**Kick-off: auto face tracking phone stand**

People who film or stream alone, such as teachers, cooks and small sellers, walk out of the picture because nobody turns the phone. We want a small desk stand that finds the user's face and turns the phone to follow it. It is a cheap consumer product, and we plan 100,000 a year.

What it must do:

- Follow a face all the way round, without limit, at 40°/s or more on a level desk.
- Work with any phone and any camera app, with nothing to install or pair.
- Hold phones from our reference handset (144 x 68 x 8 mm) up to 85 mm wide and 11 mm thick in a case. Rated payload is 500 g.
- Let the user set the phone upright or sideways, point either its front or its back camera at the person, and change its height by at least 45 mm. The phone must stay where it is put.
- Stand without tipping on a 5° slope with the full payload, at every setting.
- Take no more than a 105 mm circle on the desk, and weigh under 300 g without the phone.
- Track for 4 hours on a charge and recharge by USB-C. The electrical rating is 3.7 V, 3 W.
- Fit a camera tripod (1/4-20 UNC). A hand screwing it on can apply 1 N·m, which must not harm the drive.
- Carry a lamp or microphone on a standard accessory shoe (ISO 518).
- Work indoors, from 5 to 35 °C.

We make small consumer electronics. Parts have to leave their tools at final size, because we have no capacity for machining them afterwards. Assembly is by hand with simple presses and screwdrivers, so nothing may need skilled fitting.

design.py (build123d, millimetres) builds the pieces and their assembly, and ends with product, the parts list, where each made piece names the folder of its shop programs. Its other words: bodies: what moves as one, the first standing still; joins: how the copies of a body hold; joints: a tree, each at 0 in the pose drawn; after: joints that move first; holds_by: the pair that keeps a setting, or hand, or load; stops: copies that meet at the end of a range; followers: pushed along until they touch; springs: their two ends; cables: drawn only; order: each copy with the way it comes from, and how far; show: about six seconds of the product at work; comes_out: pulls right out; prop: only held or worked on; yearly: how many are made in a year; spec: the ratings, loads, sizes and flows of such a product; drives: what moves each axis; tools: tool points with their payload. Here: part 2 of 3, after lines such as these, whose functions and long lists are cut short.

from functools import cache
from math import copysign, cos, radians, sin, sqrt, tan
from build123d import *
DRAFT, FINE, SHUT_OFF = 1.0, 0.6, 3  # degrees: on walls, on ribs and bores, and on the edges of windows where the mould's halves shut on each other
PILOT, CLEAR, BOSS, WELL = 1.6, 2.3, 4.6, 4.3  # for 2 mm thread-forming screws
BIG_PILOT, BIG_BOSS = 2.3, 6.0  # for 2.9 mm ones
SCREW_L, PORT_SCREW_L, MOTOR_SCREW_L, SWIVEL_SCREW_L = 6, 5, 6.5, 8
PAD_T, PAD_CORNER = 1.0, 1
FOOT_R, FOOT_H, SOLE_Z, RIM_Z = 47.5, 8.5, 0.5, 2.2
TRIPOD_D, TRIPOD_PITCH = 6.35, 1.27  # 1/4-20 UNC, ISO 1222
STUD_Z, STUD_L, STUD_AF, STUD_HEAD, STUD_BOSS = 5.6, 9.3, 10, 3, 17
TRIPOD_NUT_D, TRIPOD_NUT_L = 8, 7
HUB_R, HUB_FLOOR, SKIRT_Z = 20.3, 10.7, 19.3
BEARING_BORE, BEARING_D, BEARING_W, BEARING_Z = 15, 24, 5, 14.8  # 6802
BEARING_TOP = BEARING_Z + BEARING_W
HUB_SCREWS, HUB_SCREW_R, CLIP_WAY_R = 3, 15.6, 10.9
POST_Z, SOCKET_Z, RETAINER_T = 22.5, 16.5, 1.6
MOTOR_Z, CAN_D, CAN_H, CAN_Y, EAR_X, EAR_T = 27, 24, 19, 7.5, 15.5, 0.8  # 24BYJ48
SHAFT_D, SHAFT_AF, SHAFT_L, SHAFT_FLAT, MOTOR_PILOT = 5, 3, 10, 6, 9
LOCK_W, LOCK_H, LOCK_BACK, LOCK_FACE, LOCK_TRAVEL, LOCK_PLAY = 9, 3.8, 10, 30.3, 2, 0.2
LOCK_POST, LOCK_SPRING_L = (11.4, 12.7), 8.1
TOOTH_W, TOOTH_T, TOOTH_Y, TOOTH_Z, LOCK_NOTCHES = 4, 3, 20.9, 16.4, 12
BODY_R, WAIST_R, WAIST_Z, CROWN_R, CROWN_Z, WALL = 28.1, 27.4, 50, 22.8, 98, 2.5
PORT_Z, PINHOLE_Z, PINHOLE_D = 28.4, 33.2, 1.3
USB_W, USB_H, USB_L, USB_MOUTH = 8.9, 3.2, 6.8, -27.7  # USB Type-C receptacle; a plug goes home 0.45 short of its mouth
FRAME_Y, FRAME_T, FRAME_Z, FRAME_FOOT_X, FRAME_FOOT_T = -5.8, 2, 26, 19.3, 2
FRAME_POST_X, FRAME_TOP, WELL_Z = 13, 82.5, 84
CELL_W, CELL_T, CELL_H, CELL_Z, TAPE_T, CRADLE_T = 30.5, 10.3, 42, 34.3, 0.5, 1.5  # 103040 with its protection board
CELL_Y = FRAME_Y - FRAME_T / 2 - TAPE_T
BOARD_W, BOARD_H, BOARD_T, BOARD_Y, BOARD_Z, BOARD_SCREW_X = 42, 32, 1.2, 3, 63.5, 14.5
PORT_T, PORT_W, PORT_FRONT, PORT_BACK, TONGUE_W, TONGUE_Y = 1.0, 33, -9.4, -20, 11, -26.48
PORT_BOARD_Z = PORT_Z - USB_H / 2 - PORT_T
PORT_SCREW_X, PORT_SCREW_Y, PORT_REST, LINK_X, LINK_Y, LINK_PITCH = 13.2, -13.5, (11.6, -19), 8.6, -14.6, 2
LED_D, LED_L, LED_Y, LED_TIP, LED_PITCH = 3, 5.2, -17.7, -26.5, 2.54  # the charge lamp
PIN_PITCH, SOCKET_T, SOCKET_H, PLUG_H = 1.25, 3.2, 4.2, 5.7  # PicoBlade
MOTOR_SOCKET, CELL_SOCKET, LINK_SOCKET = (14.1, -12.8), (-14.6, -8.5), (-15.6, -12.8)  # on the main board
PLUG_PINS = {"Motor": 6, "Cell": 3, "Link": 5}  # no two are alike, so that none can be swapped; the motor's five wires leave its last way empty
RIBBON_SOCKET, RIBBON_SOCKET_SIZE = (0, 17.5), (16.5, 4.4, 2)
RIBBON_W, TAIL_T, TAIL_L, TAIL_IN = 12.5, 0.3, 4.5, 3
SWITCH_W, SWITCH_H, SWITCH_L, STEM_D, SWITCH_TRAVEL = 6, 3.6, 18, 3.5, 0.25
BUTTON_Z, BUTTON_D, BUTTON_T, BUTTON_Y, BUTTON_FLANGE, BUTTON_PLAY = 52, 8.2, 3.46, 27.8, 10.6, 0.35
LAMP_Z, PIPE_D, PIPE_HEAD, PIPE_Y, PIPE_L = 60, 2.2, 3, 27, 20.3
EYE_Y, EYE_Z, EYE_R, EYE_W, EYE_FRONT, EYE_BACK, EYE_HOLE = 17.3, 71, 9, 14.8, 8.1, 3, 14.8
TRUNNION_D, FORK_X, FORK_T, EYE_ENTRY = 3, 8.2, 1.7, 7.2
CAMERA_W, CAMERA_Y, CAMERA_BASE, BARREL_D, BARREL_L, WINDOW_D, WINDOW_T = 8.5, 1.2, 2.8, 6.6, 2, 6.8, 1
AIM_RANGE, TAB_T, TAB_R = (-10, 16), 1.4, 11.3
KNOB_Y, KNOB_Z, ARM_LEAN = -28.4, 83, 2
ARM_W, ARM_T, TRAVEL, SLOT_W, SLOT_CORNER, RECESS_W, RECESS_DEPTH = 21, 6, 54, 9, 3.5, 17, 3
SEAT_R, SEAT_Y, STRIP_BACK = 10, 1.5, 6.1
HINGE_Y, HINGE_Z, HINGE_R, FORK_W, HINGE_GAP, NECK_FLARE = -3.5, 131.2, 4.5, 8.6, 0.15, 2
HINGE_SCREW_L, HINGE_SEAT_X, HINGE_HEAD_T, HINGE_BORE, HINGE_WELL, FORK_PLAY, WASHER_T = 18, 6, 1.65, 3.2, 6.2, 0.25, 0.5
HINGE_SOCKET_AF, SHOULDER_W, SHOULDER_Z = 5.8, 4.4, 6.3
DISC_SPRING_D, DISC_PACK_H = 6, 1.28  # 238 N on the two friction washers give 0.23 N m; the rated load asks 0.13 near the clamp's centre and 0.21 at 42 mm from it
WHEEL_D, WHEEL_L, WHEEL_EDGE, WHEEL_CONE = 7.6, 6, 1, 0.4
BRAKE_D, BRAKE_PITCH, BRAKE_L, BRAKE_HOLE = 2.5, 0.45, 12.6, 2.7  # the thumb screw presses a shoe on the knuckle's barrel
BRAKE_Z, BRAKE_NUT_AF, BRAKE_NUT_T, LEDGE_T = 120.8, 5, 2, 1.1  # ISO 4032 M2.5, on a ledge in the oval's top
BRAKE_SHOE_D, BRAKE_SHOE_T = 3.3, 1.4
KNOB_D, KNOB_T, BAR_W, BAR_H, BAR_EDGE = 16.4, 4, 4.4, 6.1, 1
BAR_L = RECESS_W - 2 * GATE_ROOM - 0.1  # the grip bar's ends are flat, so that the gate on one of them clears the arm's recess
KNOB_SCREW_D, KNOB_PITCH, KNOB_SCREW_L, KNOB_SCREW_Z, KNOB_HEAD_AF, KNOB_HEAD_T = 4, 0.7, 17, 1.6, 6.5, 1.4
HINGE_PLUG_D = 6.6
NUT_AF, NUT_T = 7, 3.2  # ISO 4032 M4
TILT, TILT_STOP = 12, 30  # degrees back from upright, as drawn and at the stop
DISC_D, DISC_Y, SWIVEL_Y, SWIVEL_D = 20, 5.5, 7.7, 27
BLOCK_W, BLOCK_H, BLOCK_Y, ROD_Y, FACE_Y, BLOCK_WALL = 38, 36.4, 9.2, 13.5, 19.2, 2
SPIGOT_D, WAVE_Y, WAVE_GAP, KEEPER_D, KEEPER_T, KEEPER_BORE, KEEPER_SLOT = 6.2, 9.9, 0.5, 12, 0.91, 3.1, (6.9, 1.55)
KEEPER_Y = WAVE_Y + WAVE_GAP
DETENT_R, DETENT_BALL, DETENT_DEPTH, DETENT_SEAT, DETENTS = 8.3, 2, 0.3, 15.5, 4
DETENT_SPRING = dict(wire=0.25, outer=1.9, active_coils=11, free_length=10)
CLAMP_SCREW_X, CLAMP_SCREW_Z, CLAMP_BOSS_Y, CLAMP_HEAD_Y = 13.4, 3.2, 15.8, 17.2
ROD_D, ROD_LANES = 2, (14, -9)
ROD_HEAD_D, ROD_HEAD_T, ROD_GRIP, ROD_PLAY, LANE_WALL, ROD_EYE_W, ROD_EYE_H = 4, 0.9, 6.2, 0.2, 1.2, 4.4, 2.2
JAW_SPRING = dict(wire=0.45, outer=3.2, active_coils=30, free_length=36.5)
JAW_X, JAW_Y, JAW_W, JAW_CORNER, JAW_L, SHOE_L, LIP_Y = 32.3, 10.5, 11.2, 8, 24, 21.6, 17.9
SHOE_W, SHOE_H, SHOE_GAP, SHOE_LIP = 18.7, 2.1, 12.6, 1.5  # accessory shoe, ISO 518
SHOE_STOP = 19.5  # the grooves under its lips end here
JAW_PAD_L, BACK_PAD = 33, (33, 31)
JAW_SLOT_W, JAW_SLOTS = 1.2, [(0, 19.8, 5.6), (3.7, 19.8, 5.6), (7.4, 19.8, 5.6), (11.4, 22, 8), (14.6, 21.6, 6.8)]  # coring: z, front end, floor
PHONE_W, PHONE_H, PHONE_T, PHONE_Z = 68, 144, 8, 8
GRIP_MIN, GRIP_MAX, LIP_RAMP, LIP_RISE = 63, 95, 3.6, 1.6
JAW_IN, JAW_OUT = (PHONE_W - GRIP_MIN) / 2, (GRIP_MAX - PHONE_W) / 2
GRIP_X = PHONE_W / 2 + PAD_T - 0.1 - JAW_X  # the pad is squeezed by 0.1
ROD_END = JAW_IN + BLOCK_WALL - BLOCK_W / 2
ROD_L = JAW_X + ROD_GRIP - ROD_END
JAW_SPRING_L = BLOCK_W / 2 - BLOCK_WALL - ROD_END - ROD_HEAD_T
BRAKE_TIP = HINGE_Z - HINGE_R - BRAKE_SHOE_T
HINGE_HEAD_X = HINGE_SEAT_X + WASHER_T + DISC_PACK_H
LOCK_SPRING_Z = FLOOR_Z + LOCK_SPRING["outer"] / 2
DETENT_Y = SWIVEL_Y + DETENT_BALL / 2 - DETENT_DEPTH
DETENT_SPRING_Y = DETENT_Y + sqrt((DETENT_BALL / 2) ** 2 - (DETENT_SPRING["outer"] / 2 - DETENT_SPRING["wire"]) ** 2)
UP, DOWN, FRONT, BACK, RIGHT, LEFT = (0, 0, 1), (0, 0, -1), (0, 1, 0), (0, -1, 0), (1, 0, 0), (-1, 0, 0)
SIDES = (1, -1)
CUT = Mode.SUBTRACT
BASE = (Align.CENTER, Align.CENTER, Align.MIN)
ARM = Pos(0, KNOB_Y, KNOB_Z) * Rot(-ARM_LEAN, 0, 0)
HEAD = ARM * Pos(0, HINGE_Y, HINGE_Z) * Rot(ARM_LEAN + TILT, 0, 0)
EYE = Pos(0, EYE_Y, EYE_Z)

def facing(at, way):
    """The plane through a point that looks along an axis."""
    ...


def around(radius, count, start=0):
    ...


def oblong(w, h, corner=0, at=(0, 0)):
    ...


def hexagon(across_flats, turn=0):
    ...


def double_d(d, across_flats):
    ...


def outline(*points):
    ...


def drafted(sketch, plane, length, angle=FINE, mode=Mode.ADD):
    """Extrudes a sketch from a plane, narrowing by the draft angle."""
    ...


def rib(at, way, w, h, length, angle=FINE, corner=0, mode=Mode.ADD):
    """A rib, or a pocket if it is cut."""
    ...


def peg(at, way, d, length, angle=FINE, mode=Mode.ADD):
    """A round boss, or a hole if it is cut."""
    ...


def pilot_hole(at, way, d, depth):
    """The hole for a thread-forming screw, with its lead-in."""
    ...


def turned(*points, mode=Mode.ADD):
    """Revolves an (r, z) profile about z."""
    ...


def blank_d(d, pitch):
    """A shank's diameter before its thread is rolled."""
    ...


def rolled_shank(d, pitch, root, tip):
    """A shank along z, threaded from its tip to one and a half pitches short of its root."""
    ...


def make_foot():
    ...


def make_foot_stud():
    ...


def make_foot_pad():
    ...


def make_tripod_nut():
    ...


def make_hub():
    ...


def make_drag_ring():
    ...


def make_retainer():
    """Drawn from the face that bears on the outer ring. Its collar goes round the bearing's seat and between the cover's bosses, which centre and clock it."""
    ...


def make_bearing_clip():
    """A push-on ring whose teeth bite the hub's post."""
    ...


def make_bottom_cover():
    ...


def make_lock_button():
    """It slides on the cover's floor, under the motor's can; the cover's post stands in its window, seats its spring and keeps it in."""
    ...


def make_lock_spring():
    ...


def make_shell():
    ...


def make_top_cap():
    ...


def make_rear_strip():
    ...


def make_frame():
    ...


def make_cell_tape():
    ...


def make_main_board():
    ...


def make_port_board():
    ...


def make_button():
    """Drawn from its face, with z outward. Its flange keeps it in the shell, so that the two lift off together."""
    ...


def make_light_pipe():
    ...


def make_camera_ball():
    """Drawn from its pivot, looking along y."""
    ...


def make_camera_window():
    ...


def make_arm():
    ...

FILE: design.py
def make_brake_screw():
    """The bright thumb screw in the arm's window, drawn from its foot. Its thread runs on 1 mm below its nut, and taking up the hinge's play needs 0.3."""
    r = WHEEL_D / 2
    with BuildPart() as screw:
        turned((0, 0), (r - WHEEL_EDGE, 0), (r, WHEEL_EDGE), (r, WHEEL_L), (blank_d(BRAKE_D, BRAKE_PITCH) / 2, WHEEL_L + WHEEL_CONE), (0, WHEEL_L + WHEEL_CONE))
        rolled_shank(BRAKE_D, BRAKE_PITCH, WHEEL_L + WHEEL_CONE, BRAKE_L)
    return screw.part


def make_brake_shoe():
    """A hard urethane saddle. A thumb's 5 N on the wheel presses it on the barrel with about 35 N, which adds 0.1 N m and marks nothing."""
    with BuildPart() as shoe:
        peg((0, 0, 0), UP, BRAKE_SHOE_D, BRAKE_SHOE_T + 1, DRAFT)
        peg((-HINGE_R, 0, BRAKE_SHOE_T + HINGE_R), RIGHT, 2 * HINGE_R, 2 * HINGE_R, 0, CUT)
    return shoe.part


def make_knob_screw():
    with BuildPart() as screw:
        extrude(hexagon(KNOB_HEAD_AF), amount=KNOB_HEAD_T)
        peg((0, 0, 0), DOWN, KNOB_SCREW_D, KNOB_SCREW_L, 0)
        chamfer(screw.faces().sort_by(Axis.Z)[0].edges(), 0.6 * KNOB_PITCH)
    return screw.part


def make_knob():
    """Drawn from its underside, with z outward and the grip bar along y."""
    with BuildPart() as knob:
        peg((0, 0, 0), UP, KNOB_D, BAR_H, 2)
        chamfer(knob.faces().sort_by(Axis.Z)[-1].edges(), BAR_EDGE)
        for side in SIDES:
            drafted(oblong(12, 12, 2, (side * (BAR_W / 2 + 6), KNOB_T + 6)), facing((0, KNOB_D, 0), BACK), 2 * KNOB_D, 0, CUT)
        fillet(knob.faces().sort_by(Axis.Z)[-1].edges().filter_by(GeomType.LINE), 0.15)
        rib((0, 0, 0), UP, KNOB_D + 1, BAR_L, BAR_H + 1, DRAFT, mode=Mode.INTERSECT)
        for side in SIDES:
            rib((0, side * 5.5, 0), UP, 2, 2.2, BAR_H - 1.6, DRAFT, 0.5, CUT)  # coring
        add(Pos(0, 0, KNOB_SCREW_Z) * make_knob_screw(), mode=CUT)
    return knob.part


def make_washer(bore, d, t):
    with BuildPart() as washer:
        Cylinder(d / 2, t, align=BASE)
        Hole(bore / 2)
    return washer.part


def make_hinge_plug():
    """Closes the hinge screw's well; it is picked out to set the friction."""
    with BuildPart() as plug:
        Cylinder(HINGE_PLUG_D / 2, PAD_T, align=BASE)
    return plug.part


# ---------------------------------------------------------------- head


@cache
def knuckle_pins():
    """Bore for the hinge screw, and beds for the two friction washers."""
    with BuildPart() as pins:
        peg((ARM_W, 0, 0), LEFT, HINGE_BORE, 2 * ARM_W, 0)
        for side, way in zip(SIDES, (RIGHT, LEFT)):
            peg((side * (FORK_W / 2 - WASHER_T), 0, 0), way, 7.15, ARM_W, 0)
    return pins.part


def make_knuckle():
    flare = radians(NECK_FLARE)
    tangent = (-HINGE_R * sin(flare), HINGE_R * cos(flare))
    root = tangent[1] + (DISC_Y - tangent[0]) * tan(flare)
    with BuildPart() as knuckle:
        with BuildSketch(Plane.YZ):
            with BuildLine():
                ThreePointArc(tangent, (-HINGE_R, 0), (tangent[0], -tangent[1]))
                Polyline(tangent, (DISC_Y, root), (DISC_Y, -root), (tangent[0], -tangent[1]))
            make_face()
        extrude(amount=FORK_W / 2, both=True)
        rib((0, DISC_Y, 0), BACK, FORK_W - 0.15, 12, DISC_Y + HINGE_R + 1, mode=Mode.INTERSECT)
        rib((0, DISC_Y, 1.5 - SHOULDER_Z), BACK, SHOULDER_W, 3, DISC_Y + HINGE_Y, DRAFT, 0.6)  # the shoulder that ends the tilt forward, flat on the arm's front
        peg((0, SWIVEL_Y, 0), BACK, DISC_D, SWIVEL_Y - DISC_Y, 3)
        chamfer(knuckle.edges().filter_by(GeomType.CIRCLE).filter_by(lambda e: DISC_D / 2 - 1 < e.radius < DISC_D / 2 - 0.01), 0.6)
        peg((0, SWIVEL_Y, 0), FRONT, SPIGOT_D, KEEPER_Y - SWIVEL_Y, 0)
        for side in SIDES:  # lugs that key the keeper
            rib((side * (SPIGOT_D / 2 - 0.7), KEEPER_Y, 0), FRONT, 1.1, KEEPER_SLOT[1] - 0.15, KEEPER_T - 0.1, 0)
        pilot_hole((0, KEEPER_Y, 0), BACK, BIG_PILOT, SWIVEL_SCREW_L - 0.2)
        for x, z in around(DETENT_R, DETENTS):
            with Locations(facing((x, DETENT_Y, z), FRONT)):
                Sphere(DETENT_BALL / 2 + 0.01, mode=CUT)
        add(knuckle_pins(), mode=CUT)
    return knuckle.part


def make_swivel_keeper():
    with BuildPart() as keeper:
        with BuildSketch():
            Circle(KEEPER_D / 2)
            Circle(KEEPER_BORE / 2, mode=CUT)
            SlotOverall(*KEEPER_SLOT, mode=CUT)
        extrude(amount=KEEPER_T)
    return keeper.part


def clamp_screws():
    return [(a * CLAMP_SCREW_X, b * CLAMP_SCREW_Z) for a in SIDES for b in SIDES]


def clamp_tray(y, way):
    """One half of the clamp's box, from the rods' plane to its outer face at y. Each rod has a walled lane: wide where it guides the head, then a stop, then narrow round the spring."""
    depth, inward = abs(y - ROD_Y) - BLOCK_WALL, FRONT if way == BACK else BACK
    floor, end, stop = ROD_Y + way[1] * depth, BLOCK_W / 2 - BLOCK_WALL, ROD_END + JAW_OUT + ROD_HEAD_T
    wide, narrow = ROD_HEAD_D + ROD_PLAY, JAW_SPRING["outer"] + ROD_PLAY
    rib((0, ROD_Y, 0), way, BLOCK_W, BLOCK_H, depth + BLOCK_WALL, DRAFT, 1.2)
    rib((0, ROD_Y, 0), way, 2 * end, -2 * ROD_LANES[1] - wide - 2 * LANE_WALL, depth, mode=CUT)
    for side, out in zip(SIDES, (RIGHT, LEFT)):
        for z in ROD_LANES:
            for x0, x1, w in ((-end, stop, wide), (stop + 1.6, end, narrow)):
                rib((side * (x0 + x1) / 2, ROD_Y, side * z), way, x1 - x0, w, depth, mode=CUT)
                rib((side * (x0 + x1) / 2, floor, side * z), inward, x1 - x0 + 0.4, 1.2, depth - w / 2)
            peg((side * (stop - 0.1), ROD_Y, side * z), out, narrow - 0.04, 1.8, 0, CUT)


def rod_eyes():
    return [(side * (BLOCK_W - BLOCK_WALL) / 2, ROD_Y, side * z) for side in SIDES for z in ROD_LANES]


@cache
def rod_pins():
    """The holes in which the rods run."""
    with BuildPart() as pins:
        for x, y, z in rod_eyes():
            peg((x - copysign(BLOCK_WALL / 2 + 0.1, x), y, z), RIGHT if x > 0 else LEFT, ROD_D + ROD_PLAY, 4 * BLOCK_WALL, 0)
    return pins.part


def make_clamp_block():
    with BuildPart() as block:
        clamp_tray(BLOCK_Y, BACK)
        peg((0, BLOCK_Y, 0), BACK, SWIVEL_D, BLOCK_Y - SWIVEL_Y, 5)
        fillet(block.faces().sort_by(Axis.Y)[0].edges(), 0.7)
        fillet(block.faces().filter_by(Plane.XZ).sort_by(Axis.Y)[1].outer_wire().edges(), 0.4)
        for x, z in clamp_screws():
            peg((x, BLOCK_Y + 1, z), FRONT, BOSS - 0.2, CLAMP_BOSS_Y - BLOCK_Y - 1)
            pilot_hole((x, CLAMP_BOSS_Y, z), BACK, PILOT, 5.3)
        peg((DETENT_R, BLOCK_Y + 1, 0), FRONT, 4.4, DETENT_SEAT - BLOCK_Y - 1)
        peg((DETENT_R, DETENT_SEAT, 0), BACK, DETENT_BALL + 0.35, DETENT_SEAT - SWIVEL_Y, mode=CUT)
        for at in rod_eyes():  # closed eyes hold each rod and its spring by themselves until the cover is on
            rib(at, FRONT, BLOCK_WALL, ROD_EYE_W, ROD_EYE_H)
        add(rod_pins(), mode=CUT)
        peg((0, WAVE_Y, 0), FRONT, KEEPER_D + 0.3, ROD_Y - WAVE_Y, -FINE, CUT)
        peg((0, SWIVEL_Y, 0), FRONT, SPIGOT_D + 0.25, 3, 0, CUT)
        peg((0, SWIVEL_Y, 0), FRONT, SPIGOT_D + 0.85, 0.35, 45, CUT)
    return block.part


def make_clamp_cover():
    with BuildPart() as cover:
        clamp_tray(FACE_Y, FRONT)
        fillet(cover.faces().sort_by(Axis.Y)[-1].edges(), 0.4)
        for at in rod_eyes():
            rib(at, FRONT, BLOCK_WALL + 0.4, ROD_EYE_W + 0.2, ROD_EYE_H + 0.1, mode=CUT)
        for side in SIDES:  # the lanes' walls end short of the eyes
            rib((side * (BLOCK_W / 2 - BLOCK_WALL - 0.6), ROD_Y, 0), FRONT, 1.2, 2 * ROD_LANES[0] + ROD_EYE_W + 0.2, ROD_EYE_H + 0.1, mode=CUT)
            rib((side * CLAMP_SCREW_X, FACE_Y - 1, 0), BACK, 3.6, 2, FACE_Y - 1 - CLAMP_BOSS_Y + 0.7)
        for x, z in clamp_screws():  # the wells' rims take the block's bosses
            peg((x, FACE_Y - 1, z), BACK, 6.6, FACE_Y - 1 - CLAMP_BOSS_Y + 0.7)
            peg((x, CLAMP_BOSS_Y - 0.7, z), FRONT, BOSS + 0.1, 0.7, 12, CUT)
            peg((x, FACE_Y, z), BACK, WELL, FACE_Y - CLAMP_HEAD_Y, 0, CUT)
            peg((x, FACE_Y, z), BACK, CLEAR, 4, 0, CUT)
        peg((DETENT_R, FACE_Y - 1, 0), BACK, 3, FACE_Y - 1 - DETENT_SEAT)  # seat of the detent's spring, with a pip that centres it
        peg((DETENT_R, DETENT_SEAT, 0), BACK, 1.3, 0.8, 20)
    return cover.part


@cache
def shoe_channel():
    """The accessory shoe's channel: open at the back, and to size at its stop."""
    flare = 2 * (SHOE_STOP + 1) * tan(radians(0.5)) - 0.05
    with BuildPart() as channel:
        rib((JAW_W - SHOE_LIP - SHOE_H / 2, -1, 0), FRONT, SHOE_H + flare, SHOE_W + flare, SHOE_STOP + 1, 0.5)
    return channel.part


def pad_seat(proud=0):
    """The line of the jaw's face under its pad, from back to front, or the same so far inward."""
    return [(GRIP_X - proud, FACE_Y - JAW_Y + 0.1), (GRIP_X - proud, LIP_Y), (GRIP_X - LIP_RISE - proud, LIP_Y + LIP_RAMP)]


def jaw_slots():
    return [(side * z, front, floor) for z, front, floor in JAW_SLOTS for side in SIDES if z or side > 0]


@cache
def jaw_grip():
    """The groove that takes the phone's edge; its lip leans in over the screen, for cased phones to 13 thick."""
    with BuildPart() as groove:
        side = outline((-1, FACE_Y - JAW_Y), *pad_seat(), (GRIP_X - LIP_RISE, JAW_L + 1), (-1, JAW_L + 1))
        drafted(side, Plane.XY.offset(-BLOCK_H / 2 - 1), BLOCK_H + 2, 0)
    return groove.part


def make_jaw():
    """Drawn from the back of its inner face, with x outward."""
    base, wall, ear = FACE_Y - JAW_Y, 1.5, ROD_LANES[0]
    with BuildSketch() as plan:
        add(oblong(JAW_L, BLOCK_H, at=(JAW_L / 2, 0)))
        fillet(plan.vertices().group_by(Axis.X)[-1], 2.5)
        add(oblong(8, SHOE_W + 0.8, at=(SHOE_L + 4, 0)), mode=CUT)
    with BuildPart() as hollow:  # coring
        floor = JAW_W - SHOE_LIP - SHOE_H - 1.9
        rib((0, base / 2 + 0.2, 0), RIGHT, base - 2 * wall - 0.4, 2 * ear + 4.6, floor, DRAFT, 0.5)
        for z, front, depth in jaw_slots():  # narrow, so that the pad lies on solid ribs; its keys fill their mouths
            rib((0, (base + 1.5 + front) / 2, z), RIGHT, front - base - 1.5, JAW_SLOT_W + 0.05, depth)
        for z in ROD_LANES:
            rib((floor + 1, base / 2 - 1.6, z + 0.2 * (z > 0)), LEFT, base - 2.2, 5.2, floor + 1, mode=CUT)
    with BuildPart() as jaw:
        drafted(plan.sketch, facing((0, 0, 0), RIGHT), JAW_W, DRAFT)
        drafted(oblong(2 * JAW_W + 10, BLOCK_H - 0.05, JAW_CORNER, (-5, 0)), facing((0, JAW_L + 1, 0), BACK), JAW_L + 2, 0, Mode.INTERSECT)
        rib((JAW_W, JAW_L / 2, 0), LEFT, JAW_L + 2, SHOE_GAP, SHOE_LIP + SHOE_H - 0.02, 0, mode=CUT)
        for cuts in (shoe_channel(), jaw_grip(), hollow.part):
            add(cuts, mode=CUT)
        for z in ROD_LANES:
            peg((0, ROD_Y - JAW_Y, z), RIGHT, ROD_D - 0.03, ROD_GRIP, 0, CUT)  # takes the rod's knurled end
            peg((0, ROD_Y - JAW_Y, z), RIGHT, ROD_D + 0.5, 0.35, 45, CUT)
    return jaw.part


def make_rod():
    with BuildPart() as rod:
        turned((0, 0), (ROD_HEAD_D / 2, 0), (ROD_HEAD_D / 2, ROD_HEAD_T), (ROD_D / 2, ROD_HEAD_T), (ROD_D / 2, ROD_L - 0.3), (ROD_D / 2 - 0.3, ROD_L), (0, ROD_L))
    return rod.part


def make_jaw_spring():
    return make_washer(JAW_SPRING["outer"] - 2 * JAW_SPRING["wire"], JAW_SPRING["outer"], JAW_SPRING_L)


def make_detent_spring():
    return make_washer(DETENT_SPRING["outer"] - 2 * DETENT_SPRING["wire"], DETENT_SPRING["outer"], DETENT_SEAT - DETENT_SPRING_Y)


def make_jaw_pad():
    """Drawn like its jaw. It runs up the lip, so that a phone of any thickness meets only rubber."""
    first, last = FACE_Y - JAW_Y + 1.7, LIP_Y - 0.3
    with BuildPart() as pad:
        drafted(outline(*pad_seat(), *reversed(pad_seat(PAD_T))), Plane.XY.offset(-JAW_PAD_L / 2), JAW_PAD_L, 0)
        for z, front, depth in jaw_slots():
            rib((GRIP_X, (first + last) / 2, z), RIGHT, last - first, JAW_SLOT_W - 0.05, PAD_T, 2)
    return pad.part


def make_back_pad():
    with BuildPart() as pad:
        extrude(oblong(*BACK_PAD, PAD_CORNER), amount=PAD_T)
    return pad.part


# ---------------------------------------------------------------- bought parts


def make_bearing_ring(outer):
    """The outer ring is drawn with the balls and the shields."""
    r0, r1, edge = (9.2, BEARING_D / 2, 0.3) if outer else (BEARING_BORE / 2, 8.95, 0.3)
    half = [(r0, edge), (10.55, edge), (10.55, 0), (r1 - edge, 0), (r1, edge)] if outer else [(r0, edge), (r0 + edge, 0), (r1, 0)]
    with BuildPart() as ring:
        turned(*half, *((r, BEARING_W - z) for r, z in reversed(half)))
    return ring.part


def make_tapping_screw(d, length):
    with BuildPart() as screw:
        turned((0, -length), (0.1 * d, -length), (d / 2, 0.8 * d - length), (d / 2, 0), (0.95 * d, 0), (0.95 * d, 0.48 * d), (0.65 * d, 0.83 * d), (0, 0.83 * d))
        for w, h in ((d, 0.25 * d), (0.25 * d, d)):
            rib((0, 0, 0.83 * d), DOWN, w, h, 0.45 * d, 0, mode=CUT)
    return screw.part


def make_hinge_screw():
    with BuildPart() as screw:
        turned((0, -HINGE_SCREW_L), (1.15, -HINGE_SCREW_L), (1.5, 0.35 - HINGE_SCREW_L), (1.5, 0), (2.85, 0), (2.85, 0.25), (2.3, 1.1), (1.3, HINGE_HEAD_T), (0, HINGE_HEAD_T))
        drafted(hexagon(2), Plane.XY.offset(0.6), 2, 0, CUT)
    return screw.part


def make_nut(d, across_flats, t, collar=0):
    with BuildPart() as nut:
        extrude(hexagon(across_flats), amount=t)
        if collar:
            peg((0, 0, t), UP, across_flats - 0.3, collar, 14)
        Hole(d / 2)
    return nut.part


def make_motor():
    """Drawn from its shaft's axis on the mounting face."""
    with BuildPart() as motor:
        peg((0, CAN_Y, 0), UP, CAN_D, CAN_H, 0)
        fillet(motor.faces().sort_by(Axis.Z)[-1].edges(), 0.8)
        rib((0, CAN_Y, 0), UP, 2 * EAR_X + 6.4, 6.4, EAR_T, 0, 3.2)
        rib((0, CAN_Y + 12, 1), UP, 14, 7, 15, 0, 0.8)  # the lead's cover
        peg((0, 0, 0), DOWN, MOTOR_PILOT, 1.5, 0)
        peg((0, 0, -2), UP, SHAFT_D + 0.06, 6, 0, CUT)
        for side in SIDES:
            peg((side * EAR_X, CAN_Y, 0), UP, 3.2, EAR_T, 0, CUT)
    return motor.part


def make_motor_shaft():
    with BuildPart() as shaft:
        peg((0, 0, 4), DOWN, SHAFT_D, SHAFT_L - SHAFT_FLAT + 4, 0)
        drafted(double_d(SHAFT_D, SHAFT_AF), Plane.XY.offset(-SHAFT_L), SHAFT_FLAT, 0)
    return shaft.part


def make_cell():
    with BuildPart() as cell:
        extrude(oblong(CELL_W, CELL_T, 2), amount=CELL_H)
    return cell.part


def make_camera():
    with BuildPart() as camera:
        extrude(oblong(CAMERA_W, CAMERA_W), amount=CAMERA_BASE)
        peg((0, 0, CAMERA_BASE), UP, BARREL_D, BARREL_L, 0)
        peg((0, 0, CAMERA_BASE + BARREL_L), DOWN, 3.6, 0.5, 60, CUT)
    return camera.part


def make_socket(pins):
    length = (pins - 1) * PIN_PITCH + 3
    with BuildPart() as socket:
        extrude(oblong(length, SOCKET_T), amount=SOCKET_H)
        add(make_plug(pins, 0), mode=CUT)
    return socket.part


def make_plug(pins, grip=0.04):
    length = (pins - 1) * PIN_PITCH + 3
    with BuildPart() as plug:
        rib((0, 0, 1.2), UP, length - 1.2 + grip, SOCKET_T - 1 + grip, PLUG_H - 1.2, 0)
        rib((0, SOCKET_T / 4, 1.2), UP, 1, SOCKET_T / 2, PLUG_H - 1.2, 0)  # its key
        rib((0, 0, PLUG_H - 0.8), UP, length, SOCKET_T, 0.8, 0)
    return plug.part


def make_ribbon_socket():
    w, depth, h = RIBBON_SOCKET_SIZE
    with BuildPart() as socket:
        extrude(oblong(w, depth), amount=h)
        rib((0, depth / 2, h / 2), BACK, RIBBON_W + 0.1, TAIL_T - 0.02, TAIL_IN, 0, mode=CUT)
    return socket.part


def make_ribbon_plug():
    """The stiffened tail of the camera's ribbon, drawn like its socket."""
    _, depth, h = RIBBON_SOCKET_SIZE
    with BuildPart() as plug:
        rib((0, depth / 2 - TAIL_IN, h / 2), FRONT, RIBBON_W, TAIL_T, TAIL_L, 0)
    return plug.part


def make_usb_socket():
    """Drawn from the middle of its mouth."""
    with BuildPart() as socket:
        rib((0, 0, 0), FRONT, USB_W, USB_H, USB_L, 0, USB_H / 2)
        rib((0, 0, 0), FRONT, 8.34, 2.56, 6.2, 0, 1.28, CUT)
        rib((0, 6.2, 0), BACK, 6.7, 0.7, 4.5, 0)
    return socket.part


def make_charge_lamp():
    """An LED whose legs are bent square, so that it looks through the strip's pinhole."""
    with BuildPart() as lamp:
        peg((0, LED_TIP, PINHOLE_Z), FRONT, LED_D, LED_L, 0)
        fillet(lamp.faces().sort_by(Axis.Y)[0].edges(), LED_D / 2 - 0.2)
        peg((0, LED_TIP + LED_L, PINHOLE_Z), BACK, LED_D + 0.8, 1, 0)
        for side in SIDES:
            rib((side * LED_PITCH / 2, LED_Y + 0.25, PINHOLE_Z), BACK, 0.5, 0.5, LED_Y - LED_TIP - LED_L + 1, 0)
            rib((side * LED_PITCH / 2, LED_Y, PINHOLE_Z), DOWN, 0.5, 0.5, PINHOLE_Z - PORT_BOARD_Z - PORT_T, 0)
    return lamp.part


def make_switch():
    with BuildPart() as switch:
        extrude(oblong(SWITCH_W, SWITCH_W), amount=SWITCH_H)
        peg((0, 0, SWITCH_H - 1.4 - SWITCH_TRAVEL), UP, 4.7, 1 + SWITCH_TRAVEL, 0, CUT)
        peg((0, 0, SWITCH_H), DOWN, STEM_D + 0.1, 1, 0, CUT)
    return switch.part


def make_switch_stem():
    with BuildPart() as stem:
        peg((0, 0, SWITCH_H - 1.4), UP, 4.6, 1, 0)
        peg((0, 0, SWITCH_H - 1.4), UP, STEM_D, SWITCH_L - SWITCH_H + 1.4, 0)
    return stem.part


def make_o_ring():
    with BuildPart() as ring:
        Torus(TRUNNION_D / 2 + 0.5, 0.5)
    return ring.part


def make_ball():
    with BuildPart() as ball:
        Sphere(DETENT_BALL / 2)
    return ball.part


def make_phone():
    """Drawn from the middle of its back, with z out of the back."""
    with BuildPart() as phone:
        extrude(oblong(PHONE_W, PHONE_H, 10.5), amount=-PHONE_T)
        fillet(phone.edges().filter_by(Plane.XY), 1.2)
        rib((-13.5, 48.5, 0), UP, 37, 39, 1.3, 35, 9)
        for x, y, d, h in ((-23, 58, 15.5, 2.8), (-23, 39, 15.5, 2.8), (-6, 48.5, 15.5, 2.8), (-6, 62, 6.5, 1.6)):
            peg((x, y, 0), UP, d, h, 0)
            peg((x, y, h), DOWN, d - 2, 0.25, 0, CUT)
        for y, length in ((44, 6), (32, 10), (19, 10)):
            rib((PHONE_W / 2, y, -PHONE_T / 2), RIGHT, length, 2.4, 0.4, 0, 1.2)
    return phone.part


def on(at, way):
    return facing(at, way).location


BOARD = on((0, BOARD_Y, BOARD_Z), FRONT)
PARTS = BOARD * Pos(0, 0, BOARD_T)
KNOB = ARM * on((0, RECESS_DEPTH - ARM_T, 0), BACK)
JAWS = [HEAD * Rot(0, turn, 0) for turn in (0, 180)]
RODS = [jaw * on((ROD_END, ROD_Y, z), RIGHT) for jaw in JAWS for z in ROD_LANES]

if __name__ == "__main__":
    screw, port_screw, motor_screw = make_tapping_screw(2, SCREW_L), make_tapping_screw(2, PORT_SCREW_L), make_tapping_screw(2.9, MOTOR_SCREW_L)
    o_ring, friction_washer = make_o_ring(), make_washer(3.2, 7, WASHER_T)
    jaw, jaw_pad, rod, jaw_spring = make_jaw(), make_jaw_pad(), make_rod(), make_jaw_spring()
    assembly = Compound(children=[
        make_foot(),  # Foot-1
        Pos(0, 0, STUD_Z) * make_foot_stud(),  # Foot stud-1
        make_foot_pad(),  # Foot pad-1
        make_hub(),  # Hub-1
        Pos(0, 0, FOOT_H) * make_tripod_nut(),  # Tripod nut-1
        Pos(0, 0, BEARING_Z) * make_bearing_ring(outer=True),  # Bearing outer ring-1
        Pos(0, 0, BEARING_Z) * make_bearing_ring(outer=False),  # Bearing inner ring-1
        Pos(0, 0, HUB_FLOOR) * make_drag_ring(),  # Drag ring-1
        Pos(0, 0, BEARING_Z) * make_retainer(),  # Retainer-1
        *[on((x, y, BEARING_Z - RETAINER_T), DOWN) * screw for x, y in around(HUB_SCREW_R, HUB_SCREWS, 90)],  # Hub screw
        Pos(0, 0, BEARING_TOP) * make_bearing_clip(),  # Bearing clip-1
        make_bottom_cover(),  # Bottom cover-1
        make_lock_button(),  # Lock button-1
        on((0, LOCK_POST[1], LOCK_SPRING_Z), FRONT) * make_lock_spring(),  # Lock spring-1
        Pos(0, 0, MOTOR_Z) * make_motor(),  # Motor-1
        Pos(0, 0, MOTOR_Z) * make_motor_shaft(),  # Motor shaft-1
        *[Pos(side * EAR_X, CAN_Y, MOTOR_Z + EAR_T) * motor_screw for side in SIDES],  # Motor screw
        Pos(0, 0, PORT_BOARD_Z) * make_port_board(),  # Port board-1
        Pos(0, USB_MOUTH, PORT_Z) * make_usb_socket(),  # USB socket-1
        make_charge_lamp(),  # Charge lamp-1
        *[Pos(side * PORT_SCREW_X, PORT_SCREW_Y, PORT_BOARD_Z + PORT_T) * port_screw for side in SIDES],  # Port screw
        make_frame(),  # Frame-1
        *[Pos(side * FRAME_FOOT_X, FRAME_Y, FRAME_Z + FRAME_FOOT_T) * screw for side in SIDES],  # Frame screw
        on((0, CELL_Y + TAPE_T, CELL_Z + CELL_H / 2), BACK) * make_cell_tape(),  # Cell tape-1
        Pos(0, CELL_Y - CELL_T / 2, CELL_Z) * make_cell(),  # Cell-1
        BOARD * make_main_board(),  # Main board-1
        *[PARTS * Pos(side * BOARD_SCREW_X, 0, 0) * screw for side in SIDES],  # Board screw
        PARTS * Pos(*MOTOR_SOCKET) * make_socket(PLUG_PINS["Motor"]),  # Motor socket-1
        PARTS * Pos(*MOTOR_SOCKET) * make_plug(PLUG_PINS["Motor"]),  # Motor plug-1
        PARTS * Pos(*CELL_SOCKET) * make_socket(PLUG_PINS["Cell"]),  # Cell socket-1
        PARTS * Pos(*CELL_SOCKET) * make_plug(PLUG_PINS["Cell"]),  # Cell plug-1
        PARTS * Pos(*LINK_SOCKET) * make_socket(PLUG_PINS["Link"]),  # Link socket-1
        PARTS * Pos(*LINK_SOCKET) * make_plug(PLUG_PINS["Link"]),  # Link plug-1
        PARTS * Pos(*RIBBON_SOCKET) * make_ribbon_socket(),  # Ribbon socket-1
        PARTS * Pos(*RIBBON_SOCKET) * make_ribbon_plug(),  # Ribbon plug-1
        PARTS * Pos(0, BUTTON_Z - BOARD_Z) * make_switch(),  # Switch-1
        PARTS * Pos(0, BUTTON_Z - BOARD_Z) * make_switch_stem(),  # Switch stem-1
        make_shell(),  # Shell-1
        *[Pos(side * FRAME_POST_X, FRAME_Y, WELL_Z) * screw for side in SIDES],  # Shell screw
        ARM * on((0, STRIP_BACK + WALL, 0), FRONT) * Rot(0, 0, 30) * make_nut(KNOB_SCREW_D, NUT_AF, NUT_T),  # Knob nut-1
        make_rear_strip(),  # Rear strip-1
        make_top_cap(),  # Top cap-1
        on((0, BUTTON_Y, BUTTON_Z), FRONT) * make_button(),  # Button-1
        on((0, PIPE_Y, LAMP_Z), FRONT) * make_light_pipe(),  # Light pipe-1
        EYE * make_camera_ball(),  # Camera ball-1
        EYE * on((0, CAMERA_Y, 0), FRONT) * make_camera(),  # Camera-1
        EYE * on((0, EYE_FRONT - WINDOW_T, 0), FRONT) * make_camera_window(),  # Camera window-1
        *[EYE * on((side * (EYE_W / 2 + FORK_X) / 2, 0, 0), RIGHT) * o_ring for side in SIDES],  # Friction ring
        ARM * make_arm(),  # Arm-1
        ARM * Pos(0, HINGE_Y, BRAKE_TIP - BRAKE_L) * make_brake_screw(),  # Brake screw-1
        ARM * Pos(0, HINGE_Y, BRAKE_Z) * Rot(0, 0, 30) * make_nut(BRAKE_D, BRAKE_NUT_AF, BRAKE_NUT_T),  # Brake nut-1
        ARM * Pos(0, HINGE_Y, BRAKE_TIP) * make_brake_shoe(),  # Brake shoe-1
        KNOB * make_knob(),  # Knob-1
        KNOB * Pos(0, 0, KNOB_SCREW_Z) * make_knob_screw(),  # Knob screw-1
        ARM * on((HINGE_HEAD_X, HINGE_Y, HINGE_Z), RIGHT) * make_hinge_screw(),  # Hinge screw-1
        ARM * on((-FORK_W / 2, HINGE_Y, HINGE_Z), LEFT) * make_nut(3, 5.5, 2.4, 1.6),  # Hinge nut-1
        ARM * on((HINGE_SEAT_X, HINGE_Y, HINGE_Z), RIGHT) * make_washer(3.2, DISC_SPRING_D, WASHER_T),  # Hinge washer-1
        ARM * on((HINGE_SEAT_X + WASHER_T, HINGE_Y, HINGE_Z), RIGHT) * make_washer(3.2, DISC_SPRING_D, DISC_PACK_H),  # Disc springs-1
        ARM * on((HINGE_HEAD_X + HINGE_HEAD_T, HINGE_Y, HINGE_Z), RIGHT) * make_hinge_plug(),  # Hinge plug-1
        *[HEAD * on((side * FORK_W / 2, 0, 0), way) * friction_washer for side, way in zip(SIDES, (LEFT, RIGHT))],  # Friction washer
        HEAD * make_knuckle(),  # Knuckle-1

        HEAD * on((0, WAVE_Y, 0), FRONT) * make_washer(6.4, KEEPER_D, WAVE_GAP),  # Wave washer-1
        HEAD * on((0, KEEPER_Y, 0), FRONT) * make_swivel_keeper(),  # Swivel keeper-1
        HEAD * on((0, KEEPER_Y + KEEPER_T, 0), FRONT) * make_tapping_screw(2.9, SWIVEL_SCREW_L),  # Swivel screw-1
        HEAD * make_clamp_block(),  # Clamp block-1
        HEAD * Pos(DETENT_R, DETENT_Y, 0) * make_ball(),  # Detent ball-1
        HEAD * on((DETENT_R, DETENT_SPRING_Y, 0), FRONT) * make_detent_spring(),  # Detent spring-1
        HEAD * make_clamp_cover(),  # Clamp cover-1
        *[HEAD * on((x, CLAMP_HEAD_Y, z), FRONT) * screw for x, z in clamp_screws()],  # Clamp screw
        HEAD * on((0, FACE_Y, 0), FRONT) * make_back_pad(),  # Back pad-1
        *[place * Pos(JAW_X, JAW_Y, 0) * jaw for place in JAWS],  # Jaw
        *[place * Pos(JAW_X, JAW_Y, 0) * jaw_pad for place in JAWS],  # Jaw pad
        *[place * rod for place in RODS],  # Rod
        *[place * Pos(0, 0, ROD_HEAD_T) * jaw_spring for place in RODS],  # Jaw spring
        HEAD * on((0, FACE_Y + PAD_T, PHONE_Z), BACK) * make_phone(),  # Phone-1
    ])


def point(place, x=0, y=0, z=0):
    return list((place * Pos(x, y, z)).position)


def way_of(place, x=0, y=0, z=0):
    return list((place * Pos(x, y, z)).position - place.position)


def copies(name, count):
    return [f"{name}-{k + 1}" for k in range(count)]


def made(name, material, finish, **more):
    return {name: {"folder": name.lower().replace(" ", "_"), "material": material, "finish": finish, **more}}


def put(names, way=None, travel=30):
    names = [names] if isinstance(names, str) else names
    return {"put": names, "from": list(way), "travel": travel} if way else {"put": names}


def put_rod(number, jaw, z):
    slant = radians(ROD_SLANT)
    turn = {"at": point(jaw, (BLOCK_W - BLOCK_WALL) / 2, ROD_Y, z), "axis": way_of(jaw, z=-1), "angle": ROD_SLANT}
    return put(f"@rod {number}", way_of(jaw, -cos(slant), sin(slant)), 60) | {"turn": turn}


def pins(count):
    """Each pin's number from the middle of its plug."""
    return [k - (count - 1) / 2 for k in range(count)]


def lead(colour, *through):
    return {"d": 0.9, "finish": f"{colour} plastic", "through": [["body", list(at), list(way)] for at, way in through]}


def plug_pin(socket, k):
    return point(PARTS, socket[0] - k * PIN_PITCH, socket[1], PLUG_H)


BLACK = "#26262a plastic"
MOTOR = "24BYJ48 geared stepper motor 5 V 1 W, 64:1"
SWITCH = f"tactile switch 6 x 6 x {SWITCH_L}, 12 V 50 mA"
ARM_UP, ARM_BACK, HEAD_FRONT = way_of(ARM, z=1), way_of(ARM, y=-1), way_of(HEAD, y=1)
TILT_LOW = -TILT - ARM_LEAN
TILT_HIGH = TILT_STOP - TILT
PHONE_OUT = (PHONE_H + BLOCK_H) / 2
ROD_SLANT = 4  # degrees at which a rod, with its spring on it, is pushed into its eye until its head drops into its lane
RIBBON_END = point(PARTS, 0, RIBBON_SOCKET[1] + RIBBON_SOCKET_SIZE[1] / 2 + TAIL_L - TAIL_IN, RIBBON_SOCKET_SIZE[2] / 2)
JAW_BODIES = [("right jaw", 1, RIGHT), ("left jaw", 2, LEFT)]

product = {
    "name": "Auto face tracking phone stand",
    "yearly": 100000,
    "pieces": {
        **made("Foot", "ABS", BLACK),
        **made("Foot stud", "cold-heading steel C10C", "nickel", threads=[{"male": True, "d": TRIPOD_D, "pitch": TRIPOD_PITCH, "from": [0, 0, STUD_L], "to": [0, 0, 1.5 * TRIPOD_PITCH]}]),
        **made("Foot pad", "rubber EPDM", "black rubber"),
        **made("Hub", "ABS", BLACK),
        **made("Tripod nut", "brass C360", "brass", threads=[{"male": False, "d": TRIPOD_D, "pitch": TRIPOD_PITCH, "from": [0, 0, 0], "to": [0, 0, TRIPOD_NUT_L]}]),
        **made("Drag ring", "foam", "black foam"),
        **made("Retainer", "acetal (POM)", "white plastic"),
        **made("Bearing clip", "stainless spring steel 301", "stainless steel"),
        **made("Bottom cover", "ABS", BLACK),
        **made("Lock button", "ABS", BLACK),
        **made("Lock spring", "spring steel", "steel"),
        **made("Port board", "FR4", "green plastic"),
        **made("Frame", "ABS", "dark grey plastic"),
        **made("Cell tape", "foam", "black foam"),
        **made("Main board", "FR4", "green plastic"),
        **made("Shell", "ABS", BLACK),
        **made("Rear strip", "ABS", BLACK),
        **made("Top cap", "ABS", BLACK),
        **made("Button", "ABS", BLACK),
        **made("Light pipe", "PC", "clear"),
        **made("Camera ball", "ABS", BLACK),
        **made("Camera window", "acrylic", "clear"),
        **made("Arm", "PA6-GF30", BLACK),
        **made("Brake shoe", "TPU", "black plastic"),
        **made("Brake screw", "cold-heading steel C10C", "chrome",
               threads=[{"male": True, "d": BRAKE_D, "pitch": BRAKE_PITCH, "from": [0, 0, BRAKE_L], "to": [0, 0, WHEEL_L + WHEEL_CONE + 1.5 * BRAKE_PITCH]}]),
        **made("Knob", "PA6-GF30", BLACK),
        **made("Hinge plug", "rubber EPDM", "black rubber"),
        **made("Knob screw", "cold-heading steel C10C", "zinc steel", threads=[{"male": True, "d": KNOB_SCREW_D, "pitch": KNOB_PITCH, "from": [0, 0, -KNOB_SCREW_L], "to": [0, 0, -1.5 * KNOB_PITCH]}]),
        **made("Knuckle", "PC-ABS", BLACK),
        **made("Swivel keeper", "stainless steel 304", "stainless steel"),
        **made("Clamp block", "ABS", BLACK),
        **made("Clamp cover", "ABS", BLACK),
        **made("Detent spring", "spring steel", "steel"),
        **made("Back pad", "rubber EPDM", "black rubber"),
        **made("Jaw", "ABS", BLACK),
        **made("Jaw pad", "rubber EPDM", "black rubber"),
        **made("Rod", "bolt steel 23MnB4", "nickel"),
        **made("Jaw spring", "spring steel", "steel"),
        "Bearing outer ring": {"bought": "BEARING 6802"},
        "Bearing inner ring": {"bought": "BEARING 6802"},
        **{f"{name} screw": {"bought": f"TAPPING 2x{SCREW_L}"} for name in ("Hub", "Frame", "Board", "Shell", "Clamp")},
        "Port screw": {"bought": f"TAPPING 2x{PORT_SCREW_L}"},
        "Motor screw": {"bought": f"TAPPING 2.9x{MOTOR_SCREW_L}"},
        "Swivel screw": {"bought": f"TAPPING 2.9x{SWIVEL_SCREW_L}"},
        "Motor": {"bought": MOTOR, "material": "steel", "finish": "zinc steel", "grams": 31},
        "Motor shaft": {"bought": MOTOR, "material": "brass", "finish": "brass", "grams": 2},
        "Cell": {"bought": "lithium polymer cell 103040, 3.7 V 1200 mAh, with protection board and thermistor", "finish": "aluminium", "grams": 24},
        "Camera": {"bought": "camera module OV2640, 2 megapixels, 85 degree lens, 2.8 V 0.14 W, with 45 mm ribbon", "finish": "black plastic", "grams": 1},
        "USB socket": {"bought": "USB-C receptacle USB4125, 5 V 3 A", "material": "stainless steel", "finish": "stainless steel", "grams": 0.6},
        "Charge lamp": {"bought": "LED 3 mm red, 2 V 20 mA", "finish": "red plastic", "grams": 0.1},
        "Ribbon socket": {"bought": "FPC connector AFC07-S24, 24 x 0.5, slide lock", "finish": "white plastic", "grams": 0.3},
        "Ribbon plug": {"bought": "stiffened tail of the camera's ribbon, 24 x 0.5", "finish": "orange plastic", "grams": 0.03},
        **{f"{name} socket": {"bought": f"PicoBlade 53047 board connector, {count} pins, 1 A", "finish": "white plastic", "grams": 0.2} for name, count in PLUG_PINS.items()},
        **{f"{name} plug": {"bought": f"PicoBlade 51021 cable connector, {count} pins, 1 A", "finish": "white plastic", "grams": 0.2} for name, count in PLUG_PINS.items()},
        "Switch": {"bought": SWITCH, "finish": "black plastic", "grams": 0.3},
        "Switch stem": {"bought": SWITCH, "finish": "black plastic", "grams": 0.2},
        "Friction ring": {"bought": "ORING 3x1"},
        "Knob nut": {"bought": "ISO4032 M4"},
        "Hinge screw": {"bought": f"ISO7380 M3x{HINGE_SCREW_L}", "finish": "blackened steel"},
        "Hinge nut": {"bought": "ISO10511 M3", "finish": "blackened steel"},
        "Hinge washer": {"bought": "small washer ISO 7092, 3.2 x 6 x 0.5", "material": "steel", "finish": "zinc steel", "grams": 0.08},
        "Disc springs": {"bought": "disc spring pack, four of 6 x 3.2 x 0.3 in two nested pairs, free height 1.5, 238 N at 1.28", "material": "spring steel", "finish": "blackened steel", "grams": 0.2},
        "Brake nut": {"bought": "ISO4032 M2.5", "finish": "blackened steel"},
        "Friction washer": {"bought": "NYLON M3", "finish": "black plastic"},
        "Wave washer": {"bought": "wave spring 6.4 x 12 x 0.3, two waves, free height 0.95, 70 N at 0.5", "material": "spring steel", "finish": "zinc steel", "grams": 0.19},
        "Detent ball": {"bought": f"BALL {DETENT_BALL}"},
        "Phone": {"bought": f"smartphone {PHONE_H} x {PHONE_W} x {PHONE_T}", "material": "glass", "finish": "#4d5a72 paint", "grams": 187, "prop": True},
    },
    "bodies": {
        "base": ["Foot-1"],
        "body": ["Bottom cover-1", "Bearing outer ring-1", "Retainer-1", *copies("Hub screw", HUB_SCREWS), "Lock spring-1",
                 "Motor-1", *copies("Motor screw", 2), "Port board-1", "USB socket-1", "Charge lamp-1", *copies("Port screw", 2),
                 "Frame-1", *copies("Frame screw", 2), "Cell tape-1", "Cell-1", "Main board-1", *copies("Board screw", 2), "Switch-1",
                 *(f"{name} {half}-1" for name in ("Motor", "Cell", "Link", "Ribbon") for half in ("socket", "plug")),
                 "Shell-1", *copies("Shell screw", 2), "Knob nut-1", "Rear strip-1", "Top cap-1", "Light pipe-1"],
        "lock": ["Lock button-1"],
        "button": ["Button-1"],
        "switch": ["Switch stem-1"],
        "camera": ["Camera ball-1", "Camera-1", "Camera window-1", *copies("Friction ring", 2)],
        "knob": ["Knob-1", "Knob screw-1"],
        "arm": ["Arm-1", "Hinge screw-1", "Hinge nut-1", "Hinge washer-1", "Disc springs-1", "Hinge plug-1", "Brake nut-1", "Brake shoe-1"],
        "brake": ["Brake screw-1"],
        "knuckle": ["Knuckle-1", *copies("Friction washer", 2), "Wave washer-1", "Swivel keeper-1", "Swivel screw-1"],
        "clamp": ["Clamp block-1", "Clamp cover-1", *copies("Clamp screw", 4), "Back pad-1", "Detent spring-1", *copies("Jaw spring", 4)],
        "phone": ["Phone-1"],
        "detent": ["Detent ball-1"],
        **{body: [f"Jaw-{k}", f"Jaw pad-{k}", f"Rod-{2 * k - 1}", f"Rod-{2 * k}"] for body, k, way in JAW_BODIES},
    },
    "joins": [
        ["Foot-1", "Foot stud-1", "overmould"],
        ["Foot pad-1", "Foot-1", "glue"],  # the flat pads, the drag ring and the cell's tape are self-adhesive
        ["Hub-1", "Tripod nut-1", "overmould"],
        ["Drag ring-1", "Hub-1", "glue"],
        ["Motor shaft-1", "Hub-1", "press"],
        ["Bearing outer ring-1", "Bottom cover-1", "press"],
        ["Bearing inner ring-1", "Hub-1", "press"],
        ["Bearing clip-1", "Hub-1", "press"],  # its teeth bend and bite
        *([f"{name}-1", "Port board-1", "solder"] for name in ("USB socket", "Charge lamp")),
        *([f"{name}-1", "Main board-1", "solder"] for name in ("Motor socket", "Cell socket", "Link socket", "Ribbon socket", "Switch")),
        *([f"{name} plug-1", f"{name} socket-1", "press"] for name in ("Motor", "Cell", "Link")),  # held by the connector's friction lock and pulled by hand
        ["Ribbon plug-1", "Ribbon socket-1", "press"],  # wedged on the contacts by the socket's slider, which is pushed down from the hatch
        ["Cell tape-1", "Frame-1", "glue"],
        ["Cell-1", "Cell tape-1", "glue"],
        ["Knob nut-1", "Shell-1", "press"],
        ["Rear strip-1", "Shell-1", "press"],
        ["Top cap-1", "Shell-1", "snap"],
        ["Light pipe-1", "Shell-1", "glue"],
        ["Hinge plug-1", "Arm-1", "press"],
        ["Brake nut-1", "Arm-1", "press"],
        ["Camera-1", "Camera ball-1", "glue"],
        ["Camera window-1", "Camera ball-1", "glue"],
        ["Knob-1", "Knob screw-1", "overmould"],
        ["Back pad-1", "Clamp cover-1", "glue"],
        *([f"Jaw pad-{k}", f"Jaw-{k}", "glue"] for k in (1, 2)),
        *([f"Rod-{k + 1}", f"Jaw-{k // 2 + 1}", "press"] for k in range(4)),
    ],
    "joints": [
        {"name": "pan", "type": "hinge", "on": "base", "moves": "body", "at": [0, 0, BEARING_Z + BEARING_W / 2], "axis": list(UP)},
        {"name": "lock", "type": "slide", "on": "body", "moves": "lock", "at": [0, TOOTH_Y, LOCK_SPRING_Z], "axis": list(BACK), "range": [0, LOCK_TRAVEL]},
        {"name": "knob", "type": "screw", "on": "body", "moves": "knob", "at": point(KNOB), "axis": ARM_BACK, "pitch": KNOB_PITCH, "range": [0, 6 * 360], "comes_out": True},
        # An upright phone clears the body over the whole travel
        {"name": "height", "type": "slide", "on": "body", "moves": "arm", "at": point(ARM), "axis": ARM_UP, "range": [-TRAVEL, 0],
         "after": {"knob": 180}, "holds_by": ["Knob-1", "Arm-1"]},
        {"name": "brake", "type": "screw", "on": "arm", "moves": "brake", "at": point(ARM, 0, HINGE_Y, BRAKE_Z), "axis": ARM_UP, "pitch": BRAKE_PITCH, "range": [-360 * (BRAKE_TIP - BRAKE_Z) / BRAKE_PITCH, 0], "comes_out": True},
        # The sprung washers hold the rated load by themselves; the thumb screw's shoe stiffens the tilt further
        {"name": "tilt", "type": "hinge", "on": "arm", "moves": "knuckle", "at": point(HEAD), "axis": list(RIGHT), "range": [TILT_LOW, TILT_HIGH],
         "after": {"brake": -90}, "holds_by": ["Friction washer-1", "Arm-1"]},
        {"name": "roll", "type": "hinge", "on": "knuckle", "moves": "clamp", "at": point(HEAD, y=SWIVEL_Y), "axis": HEAD_FRONT,
         "holds_by": ["Wave washer-1", "Clamp block-1"]},
        {"name": "detent", "type": "slide", "on": "clamp", "moves": "detent", "at": point(HEAD, DETENT_R, DETENT_Y), "axis": HEAD_FRONT, "range": [0, DETENT_DEPTH]},
        *({"name": body, "type": "slide", "on": "clamp", "moves": body, "at": point(HEAD, way[0] * BLOCK_W / 2, ROD_Y), "axis": list(way), "range": [-JAW_IN, JAW_OUT],
           "after": {"phone": PHONE_OUT}} for body, k, way in JAW_BODIES),
        {"name": "phone", "type": "slide", "on": "clamp", "moves": "phone", "at": point(HEAD, y=FACE_Y + PAD_T), "axis": way_of(HEAD, z=1), "range": [0, PHONE_OUT],
         "comes_out": True, "holds_by": ["Jaw pad-1", "Phone-1"]},
        {"name": "lens aim", "type": "hinge", "on": "body", "moves": "camera", "at": point(EYE), "axis": list(RIGHT), "range": list(AIM_RANGE), "holds_by": ["Friction ring-1", "Shell-1"]},
        # The switch's own spring returns the button
        {"name": "button", "type": "slide", "on": "body", "moves": "button", "at": [0, BUTTON_Y - BUTTON_T / 2, BUTTON_Z], "axis": list(BACK), "range": [0, BUTTON_PLAY + SWITCH_TRAVEL], "holds_by": "hand"},
        {"name": "switch", "type": "slide", "on": "body", "moves": "switch", "at": [0, BOARD_Y + BOARD_T + SWITCH_H, BUTTON_Z], "axis": list(BACK), "range": [0, SWITCH_TRAVEL]},
    ],
    "stops": [
        *({"joint": "lock", "at": at, "between": ["Lock button-1", "Bottom cover-1"]} for at in (0, LOCK_TRAVEL)),
        *({"joint": "height", "at": at, "between": ["Arm-1", "Rear strip-1"]} for at in (-TRAVEL, 0)),
        *({"joint": "tilt", "at": at, "between": ["Knuckle-1", "Arm-1"]} for at in (TILT_LOW, TILT_HIGH)),
        *({"joint": body, "at": at, "between": [f"Rod-{2 * k}", "Clamp block-1"]} for body, k, way in JAW_BODIES for at in (-JAW_IN, JAW_OUT)),
        *({"joint": "lens aim", "at": at, "between": ["Camera ball-1", stop]} for at, stop in zip(AIM_RANGE, ("Shell-1", "Top cap-1"))),
        {"joint": "button", "at": 0, "between": ["Button-1", "Shell-1"]},
        {"joint": "button", "at": BUTTON_PLAY + SWITCH_TRAVEL, "between": ["Button-1", "Switch stem-1"]},
        *({"joint": "switch", "at": at, "between": ["Switch stem-1", "Switch-1"]} for at in (0, SWITCH_TRAVEL)),
    ],
    "followers": [{"joint": "detent", "between": ["Detent ball-1", "Knuckle-1"], "toward": -1}, {"joint": "switch", "between": ["Switch stem-1", "Button-1"], "toward": -1}],
    "springs": [
        *({"copy": f"Jaw spring-{k + 1}", "from": [JAW_BODIES[k // 2][0], point(place, z=ROD_HEAD_T)], "to": ["clamp", point(place, z=ROD_HEAD_T + JAW_SPRING_L)]} for k, place in enumerate(RODS)),
        {"copy": "Lock spring-1", "from": ["body", [0, LOCK_POST[1], LOCK_SPRING_Z]], "to": ["lock", [0, LOCK_POST[1] + LOCK_SPRING_L, LOCK_SPRING_Z]]},
        {"copy": "Detent spring-1", "from": ["detent", point(HEAD, DETENT_R, DETENT_SPRING_Y)], "to": ["clamp", point(HEAD, DETENT_R, DETENT_SEAT)]},
    ],
    # With the full 5 V on its coils the motor pulls in with 34 mN m after its 64:1 train, at 120 half steps a second. Ramped up from there to 512,
    # which are 45 degrees a second, it keeps about 20 mN m; drag and ramp ask 8.
    "drives": [{"joint": "pan", "by": ["Motor-1", "Motor shaft-1"], "rated": 0.02, "peak": 0.034, "speed": 45, "brake": False}],
    "tools": [{"on": "Clamp cover-1", "at": point(HEAD, y=FACE_Y + PAD_T + PHONE_T / 2), "payload_kg": 0.5}],
    # Rails: VBUS, 5 V 0.85 A from the USB-C socket: 0.4 A for the charger on the port board, and 0.45 A by the link lead for the main board.
    #   VBAT, 3.7 V 0.55 A from the cell through its protection board and the cell lead; the link lead joins it to the charger.
    #   VSYS, 0.55 A, comes from VBUS through a diode, and only without VBUS from VBAT through a MOSFET: on the cable the cell carries no load, and its charge ends.
    #   VMAIN is VSYS behind the power switch, a MOSFET that the button turns on and the processor holds on. Off, nothing draws; a watchdog reset lets it drop.
    #   +6V, 0.2 A from the booster, feeds the motor. +3V3, 0.16 A, feeds the processor and, by +2V8 and +1V2, the camera.
    # Draw: 0.16 A at rest with the coils off, 0.44 A turning, 0.53 A at most. Tracking turns a third of the time: 0.25 A, 0.9 W, nearly five hours, and 13 K in the shell.
    # Pan motor: four phases from the ULN2003 (0.5 A each; it loses 1 V, and the coils get 5 V and 0.1 A) and its common, by the five-wire motor lead, in a six-way plug.
    # Camera: the processor's parallel port, by the ribbon. Thermistor: the charger's TEMP input, by the cell and link leads.
    # Button: the power switch and a processor input, on the main board; a click pauses the motor, a long press switches on or off.
    # The processor's own temperature sensor switches off a stand that gets hot. There is no brake, encoder or fan.
    "cables": [
        *(lead(colour, ((-7, CAN_Y + 13.5, MOTOR_Z + 8 + 1.1 * k), LEFT), ((-MOTOR_SOCKET[0] - 0.6 + k, 16.5, MOTOR_Z + 18), UP), (plug_pin(MOTOR_SOCKET, k + 0.5), BACK))
          for k, colour in zip(pins(5), ("blue", "pink", "yellow", "orange", "red"))),
        *(lead(colour, ((11, CELL_Y - CELL_T / 2 + k, CELL_Z + CELL_H), UP), ((15.3, -11.2 + k, CELL_Z + CELL_H + 4), RIGHT), ((19.6, -9.5 + k, CELL_Z + CELL_H - 2), DOWN),
               ((22.2, 2, BOARD_Z + CELL_SOCKET[1] + 2 + 1.2 * k), FRONT),
               ((18.2 + 0.8 * k, 13.8 - 0.6 * k, BOARD_Z + CELL_SOCKET[1] + 1.2 * k), LEFT), (plug_pin(CELL_SOCKET, k), BACK))
          for k, colour in zip(pins(3), ("black", "white", "red"))),
        *(lead(colour, ((LINK_X, LINK_Y - k * LINK_PITCH, PORT_BOARD_Z + PORT_T), UP), ((LINK_X + 5, PORT_SCREW_Y - k * 1.2, PORT_Z + 3.4), RIGHT),
               ((20.5 + k, -5, PORT_Z + 7), FRONT), ((16.5 + k, 9, MOTOR_Z + 15.5), FRONT), ((15.2 + k, 14, MOTOR_Z + 19.8), UP), (plug_pin(LINK_SOCKET, k), BACK))
          for k, colour in zip(pins(5), ("black", "white", "green", "red", "orange"))),
        # The camera's ribbon is flat, 0.2 by 12.5 at its plug, and is given by its thickness; its loop lets the plug come 20 mm out of the hatch
        {"d": 0.2, "finish": "orange plastic", "through": [["camera", point(EYE, y=CAMERA_Y), list(BACK)], ["body", [0, 11.8, EYE_Z - 3], list(DOWN)], ["body", [0, 9.9, EYE_Z - 6], list(BACK)],
                                                         ["body", [0, 8, EYE_Z - 3], list(UP)], ["body", [0, 7.6, RIBBON_END[2]], list(UP)], ["body", [0, 6.4, RIBBON_END[2] + 1.2], list(BACK)],
                                                         ["body", RIBBON_END, list(DOWN)]]},
    ],
    "order": [
        put("Bottom cover-1"),
        put(["Bearing inner ring-1", "Bearing outer ring-1"], DOWN),
        put("Retainer-1", DOWN),
        put(copies("Hub screw", HUB_SCREWS), DOWN),
        # Hub, knob and foot get their inserts in the mould
        {"group": "hub", "steps": [put("Tripod nut-1"), put("Hub-1", UP), put("Drag ring-1", UP)]},
        put("@hub", DOWN),
        put("Bearing clip-1", UP),
        put("Lock button-1", UP),
        put("Lock spring-1", UP),
        put(["Motor-1", "Motor shaft-1"], UP),
        put(copies("Motor screw", 2), UP),
        {"group": "port", "steps": [put("Port board-1"), put("USB socket-1", UP), put("Charge lamp-1", UP)]},
        put("@port", UP),
        put(copies("Port screw", 2), UP),
        {"group": "board", "steps": [put("Main board-1"), put(["Motor socket-1", "Cell socket-1", "Link socket-1", "Ribbon socket-1"], FRONT), put(["Switch-1", "Switch stem-1"], FRONT)]},
        {"group": "frame", "steps": [put("Frame-1"), put("Cell tape-1", BACK), put("Cell-1", BACK), put("@board", FRONT), put(copies("Board screw", 2), FRONT)]},
        put("@frame", UP),
        put(copies("Frame screw", 2), UP, 60),
        put(["Motor plug-1", "Cell plug-1", "Link plug-1"], FRONT),
        {"group": "shell", "steps": [put("Shell-1"), put("Knob nut-1", way_of(ARM, z=-1), 70), put("Button-1", BACK, 10), put("Light pipe-1", FRONT)]},
        put("@shell", UP, 70),
        put(copies("Shell screw", 2), UP),
        {"group": "eye", "steps": [put("Camera ball-1"), put("Camera-1", BACK), put("Camera window-1", FRONT), put("Friction ring-1", RIGHT), put("Friction ring-2", LEFT)]},
        {"put": ["@eye"], "path": [[0, -EYE_ENTRY, 0], [0, 0, 40]]},
        put("Ribbon plug-1", UP),
        put("Top cap-1", UP),
        put("Rear strip-1", BACK),
